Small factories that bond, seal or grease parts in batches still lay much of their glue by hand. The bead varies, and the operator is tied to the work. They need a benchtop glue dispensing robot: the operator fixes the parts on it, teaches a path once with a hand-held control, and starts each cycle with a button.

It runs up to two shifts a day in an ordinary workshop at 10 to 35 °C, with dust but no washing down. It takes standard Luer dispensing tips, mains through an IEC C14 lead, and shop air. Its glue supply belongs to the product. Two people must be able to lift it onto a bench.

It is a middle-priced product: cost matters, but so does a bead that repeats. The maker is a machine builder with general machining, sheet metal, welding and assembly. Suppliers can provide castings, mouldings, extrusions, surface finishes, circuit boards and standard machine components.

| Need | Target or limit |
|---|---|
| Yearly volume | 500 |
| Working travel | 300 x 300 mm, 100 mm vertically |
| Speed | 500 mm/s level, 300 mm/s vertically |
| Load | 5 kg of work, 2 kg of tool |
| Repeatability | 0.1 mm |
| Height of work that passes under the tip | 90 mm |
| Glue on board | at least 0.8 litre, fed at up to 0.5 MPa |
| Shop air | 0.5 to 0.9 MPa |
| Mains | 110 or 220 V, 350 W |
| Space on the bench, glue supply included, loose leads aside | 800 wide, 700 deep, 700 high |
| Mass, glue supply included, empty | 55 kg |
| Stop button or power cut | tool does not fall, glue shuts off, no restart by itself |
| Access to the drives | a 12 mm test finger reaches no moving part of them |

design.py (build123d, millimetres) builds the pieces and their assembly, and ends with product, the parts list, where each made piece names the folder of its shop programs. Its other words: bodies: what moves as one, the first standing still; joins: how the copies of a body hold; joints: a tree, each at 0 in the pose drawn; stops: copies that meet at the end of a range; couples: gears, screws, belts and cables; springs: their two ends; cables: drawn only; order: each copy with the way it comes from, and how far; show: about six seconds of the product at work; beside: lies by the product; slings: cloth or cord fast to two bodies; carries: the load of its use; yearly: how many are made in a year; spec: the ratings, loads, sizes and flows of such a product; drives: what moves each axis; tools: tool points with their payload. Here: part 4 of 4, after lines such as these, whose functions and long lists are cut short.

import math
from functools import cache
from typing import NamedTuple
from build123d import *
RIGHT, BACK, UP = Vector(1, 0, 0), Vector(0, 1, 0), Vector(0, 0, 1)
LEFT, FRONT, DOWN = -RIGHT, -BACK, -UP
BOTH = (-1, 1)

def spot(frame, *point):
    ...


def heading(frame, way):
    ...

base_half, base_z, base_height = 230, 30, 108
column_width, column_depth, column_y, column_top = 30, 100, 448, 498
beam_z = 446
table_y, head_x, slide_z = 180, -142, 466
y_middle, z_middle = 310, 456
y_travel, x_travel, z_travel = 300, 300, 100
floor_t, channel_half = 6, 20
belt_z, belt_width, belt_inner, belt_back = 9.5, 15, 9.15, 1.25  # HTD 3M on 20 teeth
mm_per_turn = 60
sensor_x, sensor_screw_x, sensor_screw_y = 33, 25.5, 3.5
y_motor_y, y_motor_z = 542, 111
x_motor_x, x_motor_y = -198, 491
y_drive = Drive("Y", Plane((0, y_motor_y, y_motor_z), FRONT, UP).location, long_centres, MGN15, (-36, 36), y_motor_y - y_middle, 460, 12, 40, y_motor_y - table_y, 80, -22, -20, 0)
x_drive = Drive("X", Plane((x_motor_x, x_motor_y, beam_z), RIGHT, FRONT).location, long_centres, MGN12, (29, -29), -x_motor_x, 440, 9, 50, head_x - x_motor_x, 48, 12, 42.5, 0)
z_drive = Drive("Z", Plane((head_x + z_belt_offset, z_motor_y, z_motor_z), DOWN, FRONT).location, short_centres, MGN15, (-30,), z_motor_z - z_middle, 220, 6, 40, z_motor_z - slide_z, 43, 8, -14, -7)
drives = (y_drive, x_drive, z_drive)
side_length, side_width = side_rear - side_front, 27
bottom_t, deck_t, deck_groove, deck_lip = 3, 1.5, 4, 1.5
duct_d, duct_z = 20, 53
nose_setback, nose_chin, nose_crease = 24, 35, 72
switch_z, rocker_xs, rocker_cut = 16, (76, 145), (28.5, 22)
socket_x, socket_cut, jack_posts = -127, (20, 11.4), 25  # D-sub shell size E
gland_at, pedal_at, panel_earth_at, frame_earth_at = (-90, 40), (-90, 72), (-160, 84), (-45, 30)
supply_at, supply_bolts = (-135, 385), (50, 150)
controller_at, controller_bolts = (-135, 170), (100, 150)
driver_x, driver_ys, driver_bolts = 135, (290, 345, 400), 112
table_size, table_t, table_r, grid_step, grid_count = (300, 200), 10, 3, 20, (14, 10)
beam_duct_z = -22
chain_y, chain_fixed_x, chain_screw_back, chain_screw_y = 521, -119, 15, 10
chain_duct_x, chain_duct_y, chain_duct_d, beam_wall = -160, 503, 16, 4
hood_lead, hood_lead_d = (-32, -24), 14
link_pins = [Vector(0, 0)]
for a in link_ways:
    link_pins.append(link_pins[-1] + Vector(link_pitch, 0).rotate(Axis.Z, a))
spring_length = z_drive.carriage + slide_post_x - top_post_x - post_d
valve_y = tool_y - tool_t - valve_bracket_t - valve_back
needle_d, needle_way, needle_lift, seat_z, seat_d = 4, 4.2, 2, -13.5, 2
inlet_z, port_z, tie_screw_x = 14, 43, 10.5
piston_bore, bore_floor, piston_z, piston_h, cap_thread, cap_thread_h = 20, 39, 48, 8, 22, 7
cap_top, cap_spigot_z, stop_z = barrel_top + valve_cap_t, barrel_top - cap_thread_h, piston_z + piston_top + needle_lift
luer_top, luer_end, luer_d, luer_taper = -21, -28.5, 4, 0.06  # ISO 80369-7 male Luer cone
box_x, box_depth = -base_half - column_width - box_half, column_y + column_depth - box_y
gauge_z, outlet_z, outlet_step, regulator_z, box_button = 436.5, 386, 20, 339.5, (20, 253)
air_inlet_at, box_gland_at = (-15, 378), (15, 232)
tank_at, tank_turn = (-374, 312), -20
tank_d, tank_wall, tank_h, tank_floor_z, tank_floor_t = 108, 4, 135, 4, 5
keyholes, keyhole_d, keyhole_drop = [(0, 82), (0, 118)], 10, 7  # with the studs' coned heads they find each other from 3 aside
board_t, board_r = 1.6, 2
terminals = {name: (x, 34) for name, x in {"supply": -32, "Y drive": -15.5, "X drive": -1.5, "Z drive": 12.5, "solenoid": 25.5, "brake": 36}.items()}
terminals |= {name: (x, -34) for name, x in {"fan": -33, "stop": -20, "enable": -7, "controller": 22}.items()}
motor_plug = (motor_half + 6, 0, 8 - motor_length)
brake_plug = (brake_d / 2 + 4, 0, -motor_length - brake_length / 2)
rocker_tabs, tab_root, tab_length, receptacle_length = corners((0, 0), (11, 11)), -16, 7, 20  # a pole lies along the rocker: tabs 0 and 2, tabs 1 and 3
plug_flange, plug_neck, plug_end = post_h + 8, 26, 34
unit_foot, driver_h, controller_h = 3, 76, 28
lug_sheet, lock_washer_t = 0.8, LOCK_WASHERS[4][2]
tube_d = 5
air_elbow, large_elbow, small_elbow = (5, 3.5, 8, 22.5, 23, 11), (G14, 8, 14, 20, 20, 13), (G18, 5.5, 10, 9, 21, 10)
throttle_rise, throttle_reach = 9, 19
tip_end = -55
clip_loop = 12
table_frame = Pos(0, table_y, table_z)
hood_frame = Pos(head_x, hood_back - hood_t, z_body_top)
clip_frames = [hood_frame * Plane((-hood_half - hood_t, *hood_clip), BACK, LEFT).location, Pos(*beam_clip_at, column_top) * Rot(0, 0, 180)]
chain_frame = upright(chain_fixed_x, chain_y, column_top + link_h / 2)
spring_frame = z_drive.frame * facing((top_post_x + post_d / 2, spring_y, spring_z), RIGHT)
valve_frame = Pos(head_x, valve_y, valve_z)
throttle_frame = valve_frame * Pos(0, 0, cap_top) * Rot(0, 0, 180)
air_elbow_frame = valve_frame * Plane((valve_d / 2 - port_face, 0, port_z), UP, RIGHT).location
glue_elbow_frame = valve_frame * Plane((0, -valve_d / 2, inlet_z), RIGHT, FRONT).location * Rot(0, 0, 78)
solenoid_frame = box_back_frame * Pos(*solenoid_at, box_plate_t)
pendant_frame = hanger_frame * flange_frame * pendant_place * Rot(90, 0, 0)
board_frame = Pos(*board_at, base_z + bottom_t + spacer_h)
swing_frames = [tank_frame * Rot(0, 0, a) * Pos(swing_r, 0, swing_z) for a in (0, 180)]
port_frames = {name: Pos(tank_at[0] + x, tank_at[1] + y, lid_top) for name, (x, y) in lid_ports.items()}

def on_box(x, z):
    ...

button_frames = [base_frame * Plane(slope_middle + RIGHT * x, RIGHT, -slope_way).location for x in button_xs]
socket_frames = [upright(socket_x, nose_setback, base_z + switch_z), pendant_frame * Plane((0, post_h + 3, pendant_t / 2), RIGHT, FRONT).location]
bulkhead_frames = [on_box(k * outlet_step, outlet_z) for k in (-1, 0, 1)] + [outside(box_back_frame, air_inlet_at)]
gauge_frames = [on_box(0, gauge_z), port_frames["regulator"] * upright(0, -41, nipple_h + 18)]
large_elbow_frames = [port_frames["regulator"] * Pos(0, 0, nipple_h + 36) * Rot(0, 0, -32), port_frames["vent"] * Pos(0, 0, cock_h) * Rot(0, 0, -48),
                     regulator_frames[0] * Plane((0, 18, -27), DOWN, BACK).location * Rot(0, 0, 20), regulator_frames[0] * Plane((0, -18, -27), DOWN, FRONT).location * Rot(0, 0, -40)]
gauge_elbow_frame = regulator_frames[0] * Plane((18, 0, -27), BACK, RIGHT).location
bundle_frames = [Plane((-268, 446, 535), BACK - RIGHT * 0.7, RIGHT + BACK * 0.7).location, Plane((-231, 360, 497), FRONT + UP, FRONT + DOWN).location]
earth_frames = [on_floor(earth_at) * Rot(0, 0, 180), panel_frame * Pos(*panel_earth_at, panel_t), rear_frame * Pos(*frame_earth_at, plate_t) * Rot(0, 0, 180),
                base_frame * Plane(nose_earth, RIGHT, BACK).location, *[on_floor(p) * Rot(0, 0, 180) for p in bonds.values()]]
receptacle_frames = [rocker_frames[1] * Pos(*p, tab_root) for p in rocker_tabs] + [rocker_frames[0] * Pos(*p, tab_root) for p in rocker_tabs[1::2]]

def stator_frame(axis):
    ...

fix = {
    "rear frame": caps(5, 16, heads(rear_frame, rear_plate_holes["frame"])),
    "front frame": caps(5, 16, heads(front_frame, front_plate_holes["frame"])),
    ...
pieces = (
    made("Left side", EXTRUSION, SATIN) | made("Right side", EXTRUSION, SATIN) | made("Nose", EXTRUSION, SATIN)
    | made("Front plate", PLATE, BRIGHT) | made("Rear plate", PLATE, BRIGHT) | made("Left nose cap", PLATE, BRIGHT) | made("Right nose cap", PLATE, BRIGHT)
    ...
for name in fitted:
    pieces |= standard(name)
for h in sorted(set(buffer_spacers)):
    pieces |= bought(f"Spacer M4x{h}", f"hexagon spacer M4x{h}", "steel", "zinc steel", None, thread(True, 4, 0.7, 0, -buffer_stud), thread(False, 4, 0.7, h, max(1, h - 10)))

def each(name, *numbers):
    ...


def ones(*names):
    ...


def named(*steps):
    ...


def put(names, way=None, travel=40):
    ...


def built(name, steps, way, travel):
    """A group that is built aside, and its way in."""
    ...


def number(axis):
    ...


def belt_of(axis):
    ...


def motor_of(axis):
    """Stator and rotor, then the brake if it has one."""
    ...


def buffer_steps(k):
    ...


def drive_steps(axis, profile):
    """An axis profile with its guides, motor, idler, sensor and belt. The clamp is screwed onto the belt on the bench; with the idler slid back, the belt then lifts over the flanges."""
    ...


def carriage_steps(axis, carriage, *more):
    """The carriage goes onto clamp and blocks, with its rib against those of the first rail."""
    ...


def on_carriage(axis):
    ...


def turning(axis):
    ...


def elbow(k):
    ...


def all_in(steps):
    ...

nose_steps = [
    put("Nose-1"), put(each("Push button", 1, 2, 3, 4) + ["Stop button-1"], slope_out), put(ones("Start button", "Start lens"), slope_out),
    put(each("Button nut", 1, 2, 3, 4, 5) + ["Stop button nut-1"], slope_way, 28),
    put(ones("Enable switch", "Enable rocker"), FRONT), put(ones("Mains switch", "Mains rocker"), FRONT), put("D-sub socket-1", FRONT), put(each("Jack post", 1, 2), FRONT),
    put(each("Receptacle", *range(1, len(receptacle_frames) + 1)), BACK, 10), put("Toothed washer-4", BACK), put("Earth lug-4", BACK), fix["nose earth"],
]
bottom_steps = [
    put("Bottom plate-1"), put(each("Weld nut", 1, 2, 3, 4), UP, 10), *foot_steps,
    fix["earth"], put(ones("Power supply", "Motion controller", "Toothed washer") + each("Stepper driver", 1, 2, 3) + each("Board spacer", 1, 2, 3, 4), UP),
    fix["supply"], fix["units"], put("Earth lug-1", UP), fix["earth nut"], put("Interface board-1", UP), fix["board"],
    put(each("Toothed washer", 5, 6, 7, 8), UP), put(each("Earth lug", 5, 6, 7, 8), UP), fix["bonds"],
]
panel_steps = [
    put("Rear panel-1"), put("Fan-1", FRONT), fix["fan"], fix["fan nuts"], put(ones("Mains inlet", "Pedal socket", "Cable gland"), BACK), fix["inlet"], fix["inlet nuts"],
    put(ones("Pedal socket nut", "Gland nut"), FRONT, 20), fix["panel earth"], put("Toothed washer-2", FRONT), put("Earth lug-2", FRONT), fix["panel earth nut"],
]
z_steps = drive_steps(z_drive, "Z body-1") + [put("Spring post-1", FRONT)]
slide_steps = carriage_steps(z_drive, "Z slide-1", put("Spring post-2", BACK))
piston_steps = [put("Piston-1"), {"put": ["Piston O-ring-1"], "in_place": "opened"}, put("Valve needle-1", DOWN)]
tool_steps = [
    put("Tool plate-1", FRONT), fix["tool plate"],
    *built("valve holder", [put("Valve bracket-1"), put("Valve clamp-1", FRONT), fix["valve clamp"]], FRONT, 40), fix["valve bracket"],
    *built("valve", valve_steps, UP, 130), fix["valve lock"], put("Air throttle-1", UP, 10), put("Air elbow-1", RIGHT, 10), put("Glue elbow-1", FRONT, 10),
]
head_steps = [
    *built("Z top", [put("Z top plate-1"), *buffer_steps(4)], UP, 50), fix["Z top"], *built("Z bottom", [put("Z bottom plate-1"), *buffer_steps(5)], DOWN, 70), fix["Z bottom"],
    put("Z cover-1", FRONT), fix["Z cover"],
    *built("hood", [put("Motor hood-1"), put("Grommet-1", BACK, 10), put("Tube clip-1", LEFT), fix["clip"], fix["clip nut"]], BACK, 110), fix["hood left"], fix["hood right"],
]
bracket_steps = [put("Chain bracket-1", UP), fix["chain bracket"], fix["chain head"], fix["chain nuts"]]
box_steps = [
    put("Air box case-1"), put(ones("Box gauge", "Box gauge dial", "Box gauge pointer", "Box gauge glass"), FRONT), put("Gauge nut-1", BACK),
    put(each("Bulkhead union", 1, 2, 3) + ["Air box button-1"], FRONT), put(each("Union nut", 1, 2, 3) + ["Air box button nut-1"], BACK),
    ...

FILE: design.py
swing_steps = [step for k, frame in enumerate(swing_frames, 1) for step in (
    put(f"Swing bolt-{k}", heading(frame, RIGHT)), put(f"Clevis pin-{k}", heading(frame, FRONT)), put(f"Clevis clip-{k}", heading(frame, LEFT) * -1, 14))]
lid_steps = [  # the regulator goes on first, while it has room to turn
    put("Tank lid-1"), put("Nipple-1", UP), put(["Regulator-2", "Regulator knob-2"], UP), put("Regulator ring-2", LEFT),
    put(ones("Tank gauge", "Tank gauge dial", "Tank gauge pointer", "Tank gauge glass"), FRONT), put(elbow(1), UP),
    put(ones("Outlet fitting", "Outlet collar"), UP), put("Relief valve-1", UP), put(ones("Vent cock", "Vent lever"), UP), put(elbow(2), UP), put("Lid gasket-1", DOWN),
]
tank_steps = [
    put("Tank shell-1"), put("Tank floor-1", DOWN), put(each("Tank lug", 1, 2), heading(swing_frames[0], RIGHT)), put(each("Tank lug", 3, 4), heading(swing_frames[1], RIGHT)),
    *swing_steps, *built("lid", lid_steps, UP, 40), put(each("Eye nut", 1, 2), UP),
]
pendant = ones("Pendant back", "Pendant front", "Pendant keys", "Pendant display", "Pendant board", "Pendant loop", "Pendant socket")
pendant_steps = [put(pendant), put("Lead plug-2", heading(socket_frames[1], UP)), put(each("Thumb screw", 3, 4), heading(socket_frames[1], UP))]


def side_steps(s):
    name = "Left side" if s < 0 else "Right side"
    return built(name, [put(f"{name}-1"), fix["end dowel", s, "rear"], fix["end dowel", s, "front"], fix["side dowels", s]], FRONT, 40)


def column_steps(s):
    name, k = ("Left column", 0) if s < 0 else ("Right column", 1)
    steps = [put(f"{name}-1"), put(f"Column cap-{k + 3}", DOWN), fix["column cap", k + 2], *buffer_steps(k + 2)]
    return [*built(name, steps, RIGHT * s, 50), fix["column", s]]


# The leads and tubes have no steps: each is laid before the cover that shuts it in goes on, those in the right column while its top is open
# Sides and carriages get their dowels on the bench, where an anvil backs them.
# The frame's screws are drawn tight once the front plate sits on its dowels, the bridge's once both columns do.
order = [
    put("Rear plate-1"), put("Toothed washer-3", FRONT), put("Earth lug-3", FRONT), fix["frame earth"], *side_steps(-1), *side_steps(1),
    {"group": "Y axis", "steps": [*drive_steps(y_drive, "Y bed-1"), *carriage_steps(y_drive, "Saddle-1", fix["table dowels"]), fix["bed dowels", "rear"], fix["bed dowels", "front"]]},
    {"put": ["@Y axis"], "path": [FRONT * 10, UP * 130]}, fix["rear frame"],
    put("Front plate-1", FRONT), fix["front frame"],
    *built("nose", nose_steps, FRONT, 60), put("Left nose cap-1", LEFT), fix["nose cap", -1], put("Right nose cap-1", RIGHT), fix["nose cap", 1],
    *built("electrics", bottom_steps, DOWN, 110), fix["bottom"], put(each("Deck", 1, 2), BACK, side_length + 20), put(each("Toothed washer", 9, 10), BACK), fix["decks"],
    *built("rear panel", panel_steps, BACK, 40), fix["panel"],
    *[step for k in range(2) for step in built(f"Y end {k + 1}", [put(f"Y end block-{k + 1}"), *buffer_steps(k)], UP, 40)], fix["end blocks"], put("Y cover-1", UP),
    put("Y end plate-1", BACK), fix["end plate", 0], fix["Y cover", 0], put("Y end plate-2", FRONT), fix["end plate", 1], fix["Y cover", 1],
    put("Table-1", UP), fix["table"],
    *column_steps(-1),
    *built("X axis", [*drive_steps(x_drive, "Beam-1"), *carriage_steps(x_drive, "X carriage-1", fix["Z dowels"]), fix["beam dowels", -1], fix["beam dowels", 1]], RIGHT, 50), fix["beam", -1],
    *column_steps(1), fix["beam", 1], put("Beam cover-1", FRONT, 60), fix["beam cover"],
    *built("Z axis", z_steps, FRONT, 70), fix["Z body"], put("Balance spring-1", FRONT), *slide_steps, *head_steps,
    put("Beam grommet-1", UP, 10), put("Tube clip-2", UP, 20), fix["beam clip"], put("Cable chain-1", UP), fix["chain foot"], *bracket_steps,
    put("Beam back-1", BACK), fix["beam back"], put(each("Column cap", 1, 2), UP), fix["column cap", 0], fix["column cap", 1], *tool_steps,
    *built("air box", box_steps, BACK, 110), fix["box column"],
    put("Pendant hanger-1", RIGHT), fix["hanger"], put(each("Hanger stud", 1, 2), heading(pendant_frame, UP)),
    {"group": "pendant", "steps": pendant_steps}, {"put": ["@pendant"], "path": [heading(pendant_frame, BACK) * (keyhole_drop - 1), heading(pendant_frame, UP) * 20]},
    put("Lead plug-1", FRONT), put(each("Thumb screw", 1, 2), FRONT),
    *built("tank", tank_steps, UP, 40),
]

spinning = turning(y_drive) | turning(x_drive) | turning(z_drive)
needle = all_in(piston_steps)
on_slide = on_carriage(z_drive) + [name for name in all_in(slide_steps + tool_steps) if name not in on_carriage(z_drive)]
on_head = on_carriage(x_drive) + ones("X carriage", "Balance spring") + all_in(z_steps + head_steps + bracket_steps) + named(fix["Z dowels"], fix["Z body"])
bodies = {
    "frame": ["Rear plate-1"],
    "table": on_carriage(y_drive) + ones("Saddle", "Table") + named(fix["table dowels"], fix["table"]),
    "head": [name for name in on_head if name not in on_slide + spinning["Z rotor"] + spinning["Z idler"]],
    "tool": [name for name in on_slide if name not in needle],
    "needle": needle,
    **spinning,
}
joints = [
    {"name": "y", "type": "slide", "on": "frame", "moves": "table", "at": y_drive.carriage_frame.position, "axis": BACK, "range": [y_middle - table_y + s * y_travel / 2 for s in BOTH]},
    {"name": "x", "type": "slide", "on": "frame", "moves": "head", "at": x_drive.carriage_frame.position, "axis": RIGHT, "range": [s * x_travel / 2 - head_x for s in BOTH]},
    {"name": "z", "type": "slide", "on": "head", "moves": "tool", "at": spot(z_drive.carriage_frame, 0, z_drive.rails[0], 0), "axis": UP, "range": [z_middle - slide_z + s * z_travel / 2 for s in BOTH]},
    {"name": "valve", "type": "slide", "on": "tool", "moves": "needle", "at": spot(valve_frame, 0, 0, piston_z), "axis": UP, "range": [0, needle_lift]},
    *[{"name": f"{axis.name} {wheel}", "type": "hinge", "on": "head" if axis is z_drive else "frame", "moves": f"{axis.name} {wheel}", "at": spot(axis.frame, x, 0, belt_z), "axis": heading(axis.frame, UP)}
      for axis in drives for wheel, x in (("rotor", 0), ("idler", axis.centres))],
]
couples = [couple for axis, sense in zip(drives, (1, -1, 1)) for couple in (
    {"follows": f"{axis.name} rotor", "drive": axis.name.lower(), "ratio": sense * 360 / mm_per_turn, "between": [f"Pulley-{number(axis)}", f"Belt anchor-{number(axis)}"], "belt": belt_of(axis)},
    {"follows": f"{axis.name} idler", "drive": f"{axis.name} rotor", "between": [f"Idler-{number(axis)}", f"Pulley-{number(axis)}"], "belt": belt_of(axis)})]
dowel_hosts = {"table dowels": "Saddle-1", "Z dowels": "X carriage-1", ("bed dowels", "rear"): "Y bed-1", ("bed dowels", "front"): "Y bed-1"}
for s, side in zip(BOTH, ones("Left side", "Right side")):
    dowel_hosts |= {("side dowels", s): side, ("end dowel", s, "rear"): side, ("end dowel", s, "front"): side, ("beam dowels", s): "Beam-1"}
joins = [
    *[[dowel, host, "press"] for key, host in dowel_hosts.items() for dowel in fix[key]["put"]],
    *[[f"Receptacle-{k}", "Mains switch-1" if k <= len(rocker_tabs) else "Enable switch-1", "press"] for k in range(1, len(receptacle_frames) + 1)],
    ["Enable switch-1", "Nose-1", "snap"], ["Mains switch-1", "Nose-1", "snap"],
    *[[name, "Tank shell-1", "weld"] for name in ["Tank floor-1", *each("Tank lug", 1, 2, 3, 4)]],  # TIG fillets
    *[[nut, "Bottom plate-1", "weld"] for nut in each("Weld nut", 1, 2, 3, 4)],  # projection welds, before plating
    *[["Pendant back-1", stud, "rests"] for stud in each("Hanger stud", 1, 2)],
]


def laid(d, finish, body, *points):
    """A lead laid in straight runs, with bends of about three diameters."""
    points = [Vector(p) for p in points]
    ways = [(q - p).normalized() for p, q in zip(points, points[1:])]
    through = [[body, points[0], ways[0]]]
    for before, p, after, a, b in zip(points, points[1:], points[2:], ways, ways[1:]):
        back = min(3.3 * d * math.tan(math.radians(a.get_angle(b) / 2)), 0.49 * (p - before).length, 0.49 * (after - p).length)
        through += [[body, p - a * back, a], [body, p + b * back, b]]
    return {"d": d, "finish": finish, "through": through + [[body, points[-1], ways[-1]]]}


def hung(d, finish, *stations):
    """A free lead or tube through (body, point) or (body, point, direction)."""
    points = [Vector(s[1]) for s in stations]
    ways = [Vector(s[2]) if len(s) > 2 else (points[k + 1] - points[k]).normalized() + (points[k] - points[k - 1]).normalized() for k, s in enumerate(stations)]
    return {"d": d, "finish": finish, "through": [[s[0], p, way.normalized()] for s, p, way in zip(stations, points, ways)]}


def end_of(body, frame, point, way):
    return body, spot(frame, point), heading(frame, way)


def terminal(name, out=0):
    """The wire's place in a terminal of the interface board, or so far in front of it."""
    x, y = terminals[name]
    return spot(board_frame, x, y + math.copysign(out, y), board_t + 2.5)


def port(side, k, z=57):
    """A plug of the controller; side 1 is toward the middle of the base."""
    return Vector(controller_at[0] + 48 * side, controller_at[1] - 60 + 10 * k, z)


def driver_plug(k, x, out=0):
    return Vector(driver_x + x, driver_ys[k] - 10 - out, base_z + bottom_t + driver_h + 5)


def supply_screw(k, z=46):
    return Vector(supply_at[0] - 38 + 9.5 * k, supply_at[1] + 99, z)


def lug_end(k, out=0):
    return spot(earth_frames[k], 16 + out, 0, lock_washer_t + 2.4)


def up_the_column(y, z):
    """Five leads share the duct through the right side, the column and the beam's end."""
    x, duct_y, beam_y = base_half + 16.5 - z, column_y + column_depth / 2 + y, x_motor_y - beam_duct_z + y
    return [(x, duct_y, base_z + duct_z + z), (x, duct_y, 200), (x, beam_y, 340), (x, beam_y, beam_z - z)]


GREY, DARK, RED, EARTH, TUBE, ORANGE = "grey plastic", "black rubber", "red plastic", "green plastic", "clear", "#f08a3c plastic"
BROWN, BLUE = "brown plastic", "blue plastic"
chain_start, chain_end = spot(chain_frame, link_pins[0]), spot(chain_frame, link_pins[-1])
lanes = {"sensor": -13, "brake": -9.8, "motor": -5.5, 0: 0.3, 2: 5.8, 1: 11.3}  # across the chain, for its leads and tubes
clip_eyes = [spot(place, 0, -14, clip_loop / 2 + 1.2) for place in clip_frames]


def in_chain(end, lane, x=0, z=0):
    return Vector(end.X + x, chain_y + lanes[lane], end.Z + z)


def to_chain(lane, x, y):
    """From the beam's channel up through its grommet into the chain."""
    x, y = chain_duct_x + x, chain_duct_y + y
    return [(x, y, beam_z + 4), (x, y, chain_start.Z), in_chain(chain_start, lane, -20), in_chain(chain_start, lane)]


def from_chain(lane, x, z):
    """From the chain's moving end through the hood's grommet."""
    return [("head", in_chain(chain_end, lane), LEFT), ("head", in_chain(chain_end, lane, -17, -14), (0, -0.2, -1)), ("head", spot(hood_frame, hood_lead[0] + x, 0, hood_lead[1] + z), FRONT)]


def valve_tube(k, before, after):
    """A tube passes the clip on the beam, runs through the chain, passes the clip on the motor hood, and drops round the Z housing to the valve."""
    across = Vector(2.9, 0).rotate(Axis.Z, 120 * k + 90)
    ties = [end_of(body, frame, across, UP) for body, frame in zip(("frame", "head"), bundle_frames)]
    fixed = [("frame", (-226, 492 + across.X * 2, 526 + across.Y)), ("frame", clip_eyes[1] + Vector(0, across.X, across.Y), RIGHT), ("frame", in_chain(chain_start, k, -20), RIGHT), ("frame", in_chain(chain_start, k), RIGHT)]
    moving = [("head", in_chain(chain_end, k), LEFT), ("head", (-199 - lanes[k] / 2, chain_y - 8 + lanes[k] / 2, 586 + across.Y)), ("head", clip_eyes[0] + Vector(across.X, 0, across.Y), FRONT),
              ("head", (-226 + 3 * k, 405, 550 - 4 * k))]
    return [hung(tube_d, TUBE, *before, ties[0], *fixed), hung(tube_d, TUBE, *moving, ties[1], *after)]


def plugged(k, out=0):
    """The wire's end in a receptacle of a rocker, or so far behind it."""
    return spot(receptacle_frames[k], 0, 0, -receptacle_length - out)


def earth_lead(first, second, *between):
    return laid(2.5, EARTH, "frame", lug_end(first), lug_end(first, 12), *between, lug_end(second, 12), lug_end(second))


def tie(body, frame):
    return hung(1.5, TUBE, *[end_of(body, frame * Rot(0, 0, a), (6.2, 0, a / 240), BACK) for a in range(0, 451, 90)])


# Supply rails
#   mains, 110 or 220 V, 3.2 A at most: inlet and its 5 A fuse > both poles of the red rocker > power supply
#   earth: inlet > stud on the bottom plate > a lead each to power supply, rear panel, rear plate and nose; the decks are screwed to the rear plate on toothed washers
#   24 V, 14.6 A: power supply > interface board (10 A fuse) > controller (0.35 A, fused 0.75 A) and fan (0.1 A, fused 0.2 A)
#   24 V stop chain, 0.3 A, fused 0.5 A: stop button > green rocker > relay coil, Z brake (0.17 A) and solenoid valve (0.1 A, fused 0.2 A)
#   24 V switched, 6 A: the board's relay and soft-start transistor, either of which cuts it > three stepper drivers (1.8 A each), by leads of 1 mm2
#   5 V, 0.3 A: controller > front socket > pendant
# Y, X and Z motor (2.8 A a phase): drivers 1, 2 and 3 (4.2 A), by four-core leads of 0.75 mm2; step, direction and enable come from the controller. There are no encoders.
# Inputs of the controller, 11 of 16: three home sensors, five buttons, the pedal, the stop button's second contact, and the board's "drives live".
# Its outputs, 3 of 8, all to the board: "arm" (a pulse that pulls the relay in), "release" (the Z brake, once the drivers hold) and "dispense".
# Stop button, green rocker or a mains failure drop relay, brake and solenoid at once. The relay holds itself, so it stays out until the start button arms it
# and homes the axes. The controller ends the job when "drives live" goes; if that stays on with the relay dropped, it disables the drivers and will not start.
# The Z leads run through the right column and the beam to the chain, inside it, and from its end into the motor hood.
cables = [
    *[laid(2.5, finish, "frame", (-150 + 7 * s, 556.5, 86), (-150 + 7 * s, 510, 86), (-170 + 1.5 * s, 470, 104), (-170 + 1.5 * s, 82 + 1.5 * s, 104), (-100, 82 + 1.5 * s, 72), (120, 82 + 1.5 * s, 72), plugged(k, 22 + 1.5 * s), plugged(k))
      for s, k, finish in ((-1, 0, BROWN), (1, 1, BLUE))],
    *[laid(2.5, finish, "frame", plugged(k), plugged(k, 30 + 1.5 * s), (100, 92 + 1.5 * s, 64), (-68 + 1.5 * s, 92 + 1.5 * s, 64), (-68 + 1.5 * s, 270, 64), (-110 + 2 * s, 300, 80), (supply_screw(n).X, 440, 80), supply_screw(n, 80), supply_screw(n))
      for s, k, n, finish in ((-1, 2, 0, BROWN), (1, 3, 1, BLUE))],
    laid(2.5, EARTH, "frame", (-150, 556.5, 90), (-150, 540, 90), (-156, 530, 60), (-156, 530, 36), lug_end(0)),
    laid(2.5, EARTH, "frame", lug_end(4), lug_end(4, 18), (-154, 502, 66), (-154, 484, 66), supply_screw(2)),
    earth_lead(5, 1, (-146, 548, 60), (-122, 562, 92)), earth_lead(6, 2, (-146, 565, 50), (-100, 567, 54)), earth_lead(7, 3, (-104, 66, 62), (-104, 36, 86)),
    laid(6, RED, "frame", supply_screw(5.5), supply_screw(5.5, 90), (-80, 440, 72), (68, 300, 72), (68, 250, 60), terminal("supply", 35), terminal("supply")),
    *[laid(4, RED, "frame", terminal(f"{axis.name} drive"), terminal(f"{axis.name} drive", 30), terminal(f"{axis.name} drive", 30) + UP * 82, driver_plug(k, 16, 36) + UP * 12, driver_plug(k, 16, 14), driver_plug(k, 16))
      for k, axis in enumerate(drives)],
    laid(5, GREY, "frame", terminal("controller"), terminal("controller", 26), (100, 108, 74), (-50, 112, 76), port(1, 0, 78), port(1, 0)),
    *[laid(2, GREY, "frame", terminal("enable") + RIGHT * s * 2, terminal("enable", 34 - 2 * s) + RIGHT * s * 2, plugged(k, 16), plugged(k)) for s, k in zip(BOTH, (4, 5))],
    laid(3, RED, "frame", terminal("stop"), terminal("stop", 22), (135, 100, 84), (147, 62, 84), spot(button_frames[4], 2, 0, -30)),
    laid(3, GREY, "frame", spot(button_frames[4], -2, 0, -30), (143, 66, 72), (90, 100, 70), (-50, 130, 70), port(1, 2, 78), port(1, 2)),
    *[laid(2, GREY, "frame", spot(button_frames[k], 0, 0, -30), spot(button_frames[k], 0, 0, -42), (x, 45, 88), (x, 72, 75), (-50, 140 + 8 * n, 75), port(1, 3 + n, 78), port(1, 3 + n))
      for n, (k, x) in enumerate(((0, -80), (1, 80), (2, 88), (3, 125), (5, 165)))],
    laid(4, GREY, "frame", (socket_x, nose_setback + 9, base_z + switch_z), (socket_x, controller_at[1] - 74, base_z + switch_z)),
    *[laid(1.5, finish, "frame", *[Vector(p) + UP * s for p in (terminal("fan"), terminal("fan", 16), (112, 120, 58), (198, 120, 58), (198, 240, 46), (198, 520, 46), (164, 545, 70), (157, 568, 70))]) for s, finish in zip(BOTH, (DARK, RED))],
    laid(3, GREY, "frame", (pedal_at[0], 570.5, base_z + pedal_at[1]), (pedal_at[0], 520, base_z + pedal_at[1]), (-183, 250, 92), port(-1, 12, 82), port(-1, 12)),
    *[laid(3.5, GREY, "frame", port(1, 8 + k), port(1, 8 + k, 84), (-50, 215, 73), (68, 225 + 8 * k, 73), (68, driver_ys[k] - 32, 114), driver_plug(k, -32, 22), driver_plug(k, -32)) for k in range(3)],
    laid(5, DARK, "frame", driver_plug(0, 36), driver_plug(0, 36, 34), (68, 246, 114), (68, 330, 63), (0, 420, 63), spot(y_drive.frame, motor_plug)),
    laid(5, DARK, "frame", driver_plug(1, 36), driver_plug(1, 36, 34), (70, 301, 118), (70, 495, 100), (120, 495, 80), *up_the_column(-3, -3), (-90, 510, 449), (-125, 539, beam_z), spot(x_drive.frame, motor_plug)),
    laid(5, DARK, "frame", driver_plug(2, 36), driver_plug(2, 36, 34), (66, 356, 124), (66, 501, 100), (120, 501, 80), *up_the_column(3, -3), (-100, 516, 449), *to_chain("motor", 0, 3)),
    laid(3, RED, "frame", terminal("brake"), terminal("brake", 26), (194, 262, 56), (194, 450, 56), (150, 498, 89), *up_the_column(0, 6), (-100, 513, 440), *to_chain("brake", -2.5, -2)),
    laid(3, GREY, "frame", port(-1, 9), port(-1, 9, 84), (-70, 330, 72), (0, 470, 74), (0, y_motor_y - sensor_x, 92), spot(y_drive.frame, sensor_x, 0, floor_t)),
    laid(3, GREY, "frame", port(-1, 10), port(-1, 10, 88), (-70, 350, 73), (70, 470, 73), (120, 495, 86), *up_the_column(-3, 3), (-100, 510, 443), (x_motor_x + sensor_x, 510, beam_z), spot(x_drive.frame, sensor_x, 0, floor_t)),
    laid(3, GREY, "frame", port(-1, 11), port(-1, 11, 92), (-70, 370, 75), (70, 485, 75), (120, 501, 86), *up_the_column(3, 3), (-100, 516, 443), *to_chain("sensor", 2.5, -2)),
    hung(5, DARK, *from_chain("motor", -2, -1), end_of("head", stator_frame(z_drive), motor_plug, (-1, 0.5, 0.6))),
    hung(3, RED, *from_chain("brake", 2.5, -1.5), end_of("head", stator_frame(z_drive), brake_plug, LEFT)),
    hung(3, GREY, *from_chain("sensor", 1, 3), ("head", (-178, 424, 555), DOWN), ("head", (-152, 414, 521), RIGHT),
         end_of("head", z_drive.frame, (sensor_x, 0, 0), UP), end_of("head", z_drive.frame, (sensor_x, 0, floor_t), UP)),
    # the solenoid's lead: from the board, out through the rear gland and up to the air box; its button lies in series, and the return core loops through the button's lamp terminal
    laid(5, DARK, "frame", terminal("solenoid"), terminal("solenoid", 50), (60, 262, 42), (-40, 300, 42), (-40, 470, 42), (gland_at[0], 530, base_z + gland_at[1]), (gland_at[0], 640, base_z + gland_at[1]),
         (-190, 625, 100), (-234, 600, 160), (-240, 602, 200), (box_x + box_gland_at[0], 606, box_gland_at[1]), (box_x + box_gland_at[0], 530, box_gland_at[1]), spot(on_box(*box_button), 0, 0, -30)),
    *[hung(2, finish, end_of("frame", on_box(*box_button), (-4, 2.5 * s, -30), DOWN), end_of("frame", solenoid_frame, (-8, -45 + 4 * s, 22), DOWN)) for s, finish in zip(BOTH, (DARK, RED))],
    # the pendant's lead
    hung(5.5, ORANGE, end_of("frame", socket_frames[0], (0, 0, plug_end), UP), ("frame", (-125, -30, 30)), ("frame", (-108, -62, 3), (0.3, -1, 0)), ("frame", (-80, -135, 3)), ("frame", (10, -175, 3)),
         ("frame", (90, -122, 3)), ("frame", (158, -104, 3)), ("frame", (208, -20, 3), (0.5, 1, 0)), ("frame", (262, 100, 3)), ("frame", (300, 230, 3), (0.2, 1, 0)),
         ("frame", (313, 330, 60)), end_of("frame", socket_frames[1], (0, 0, plug_end), DOWN)),
    # Shop air is plugged into the air box's rear union and the elbow on the tank's regulator. The left front union is a spare, for a suck-back valve, and is not piped.
    # air inside the box: inlet > regulator > solenoid valve > two outlets, and the gauge
    hung(tube_d, TUBE, end_of("frame", bulkhead_frames[3], (0, 0, -16), DOWN), end_of("frame", large_elbow_frames[2], (large_elbow[4], 0, large_elbow[3]), LEFT)),
    hung(tube_d, TUBE, end_of("frame", large_elbow_frames[3], (large_elbow[4], 0, large_elbow[3]), RIGHT), ("frame", (box_x - 35, 523, 300), BACK), end_of("frame", solenoid_frame, (-20.5, 0, 9), RIGHT)),
    *[hung(tube_d, TUBE, end_of("frame", solenoid_frame, (20.5, y, 9), RIGHT), ("frame", (box_x + 35, 523, 310 + y), (0, -1, 0.8)), ("frame", (box_x + 16 + x / 2, 520 + y / 2, 372)),
           ("frame", (box_x + 7 + 0.7 * x, 494, 391), (-0.3, -1, 0)), end_of("frame", place, (0, 0, -16), UP))
      for y, x, place in ((-8, 0, bulkhead_frames[1]), (8, 20, bulkhead_frames[2]))],
    hung(tube_d, TUBE, end_of("frame", gauge_elbow_frame, (small_elbow[4], 0, small_elbow[3]), RIGHT), ("frame", (box_x + 33, 490, 398)), ("frame", (box_x + 18, 510, 428)), end_of("frame", gauge_frames[0], (0, 0, -30), UP)),
    # air to shut and to open the valve, and glue from the bottom of the tank; the tubes bow forward with the slack for the Z stroke
    *valve_tube(0, [end_of("frame", bulkhead_frames[1], (0, 0, 11), UP), ("frame", (-319, 418, 402)), ("frame", (-324, 416, 450)), ("frame", (-312, 420, 510))],
               [("tool", (-211, 272, 449)), ("tool", (-190, 296, 409)), end_of("tool", throttle_frame, (throttle_reach, 0, throttle_rise), LEFT)]),
    *valve_tube(2, [end_of("frame", bulkhead_frames[2], (0, 0, 11), UP), ("frame", (-294, 418, 404)), ("frame", (-299, 416, 450)), ("frame", (-288, 420, 512))],
               [("tool", (-180, 262, 462)), ("tool", (-133, 294, 416)), end_of("tool", air_elbow_frame, (air_elbow[4], 0, air_elbow[3]), LEFT)]),
    *valve_tube(1, [("frame", (*tank_at, tank_floor_z + tank_floor_t + 4), UP), end_of("frame", port_frames["outlet"], (0, 0, 15), UP), ("frame", (-385, 312, 208)), ("frame", (-412, 312, 266)), ("frame", (-434, 312, 360)),
                   ("frame", (-421, 320, 456)), ("frame", (-352, 372, 527))],
               [("tool", (-191, 258, 449)), ("tool", (-153, 272, 402)), ("tool", (-138, 280, 362)), end_of("tool", glue_elbow_frame, (small_elbow[4], 0, small_elbow[3]), LEFT)]),
    *map(tie, ("frame", "head"), bundle_frames),
]

over_table = {"x": -head_x, "y": valve_y - table_y}
product = {
    "name": "Benchtop glue dispensing robot",
    "yearly": 500,
    "pieces": pieces,
    "bodies": bodies,
    "joins": joins,
    "joints": joints,
    "couples": couples,
    "stops": [{"joint": "valve", "at": 0, "between": ["Valve needle-1", "Nozzle-1"]}, {"joint": "valve", "at": needle_lift, "between": ["Piston-1", "Valve cap-1"]}],
    # 0.6 N m running and 1.2 N m holding on a pitch radius of 9.55; the valve's piston has 300 mm2 at 0.5 and 0.9 MPa, less 77 N for its spring
    "drives": [*[{"joint": axis.name.lower(), "by": motor_of(axis)[:2], "rated": 62, "peak": 125, "speed": speed, "brake": axis is z_drive} for axis, speed in zip(drives, (500, 500, 300))],
               {"joint": "valve", "by": ["Valve cylinder-1", "Piston-1"], "rated": 73, "peak": 190, "speed": 100}],
    # With the drives cut, the Z brake holds 105 N. The slide asks 32 N of it at most: at the top, with 2 kg, where the balance spring is weakest.
    "tools": [{"on": "Tip cannula-1", "at": spot(valve_frame, -3, 0, tip_end), "payload_kg": 2}, {"on": "Table-1", "at": spot(table_frame, 0, 0, table_t), "payload_kg": 5}],
    "slings": [["Cable chain-1", "frame", "head"]],
    "springs": [{"copy": "Balance spring-1", "from": ["head", spring_frame.position], "to": ["tool", spot(spring_frame, 0, 0, spring_length)]},
                {"copy": "Valve spring-1", "from": ["needle", spot(valve_frame, 0, 0, piston_z + piston_h)], "to": ["tool", spot(valve_frame, 0, 0, cap_spigot_z)]}],
    "cables": cables,
    "order": order,
    "beside": ["Tank shell-1"],
    "carries": [{"on": ["Table-1"], "newtons": 50}, {"on": ["Tool plate-1"], "newtons": 20}],
    "show": [
        {"move": {"x": over_table["x"] - 110, "y": over_table["y"] + 70, "z": 30}, "seconds": 1},
        {"move": {"z": -58}, "seconds": 0.6}, {"move": {"valve": needle_lift}, "seconds": 0.2},
        {"move": {"x": over_table["x"] + 110}, "seconds": 1, "steady": True}, {"move": {"y": over_table["y"] - 70}, "seconds": 0.7, "steady": True},
        {"move": {"x": over_table["x"] - 110}, "seconds": 1, "steady": True}, {"move": {"y": over_table["y"] + 70}, "seconds": 0.7, "steady": True},
        {"move": {"valve": 0}, "seconds": 0.2}, {"move": {"z": 0}, "seconds": 0.5}, {"move": {"x": 0, "y": 0}, "seconds": 0.8},
    ],
    "spec": {
        "grams": 47000,
        "volts": 220, "watts": 350,
        "loads": [{"in": "Tank shell-1", "bar": 7}, {"in": "Valve cylinder-1", "bar": 9}],  # the relief valve's setting, and the top of the regulator's range
        "flows": [{"of": "glue", "bar": 5, "in": spot(valve_frame, 0, -6, inlet_z), "out": spot(valve_frame, 0, 0, luer_end + 1), "open": {"valve": needle_lift}, "shut": {"valve": 0}, "bore": 0.6}],
    },
}
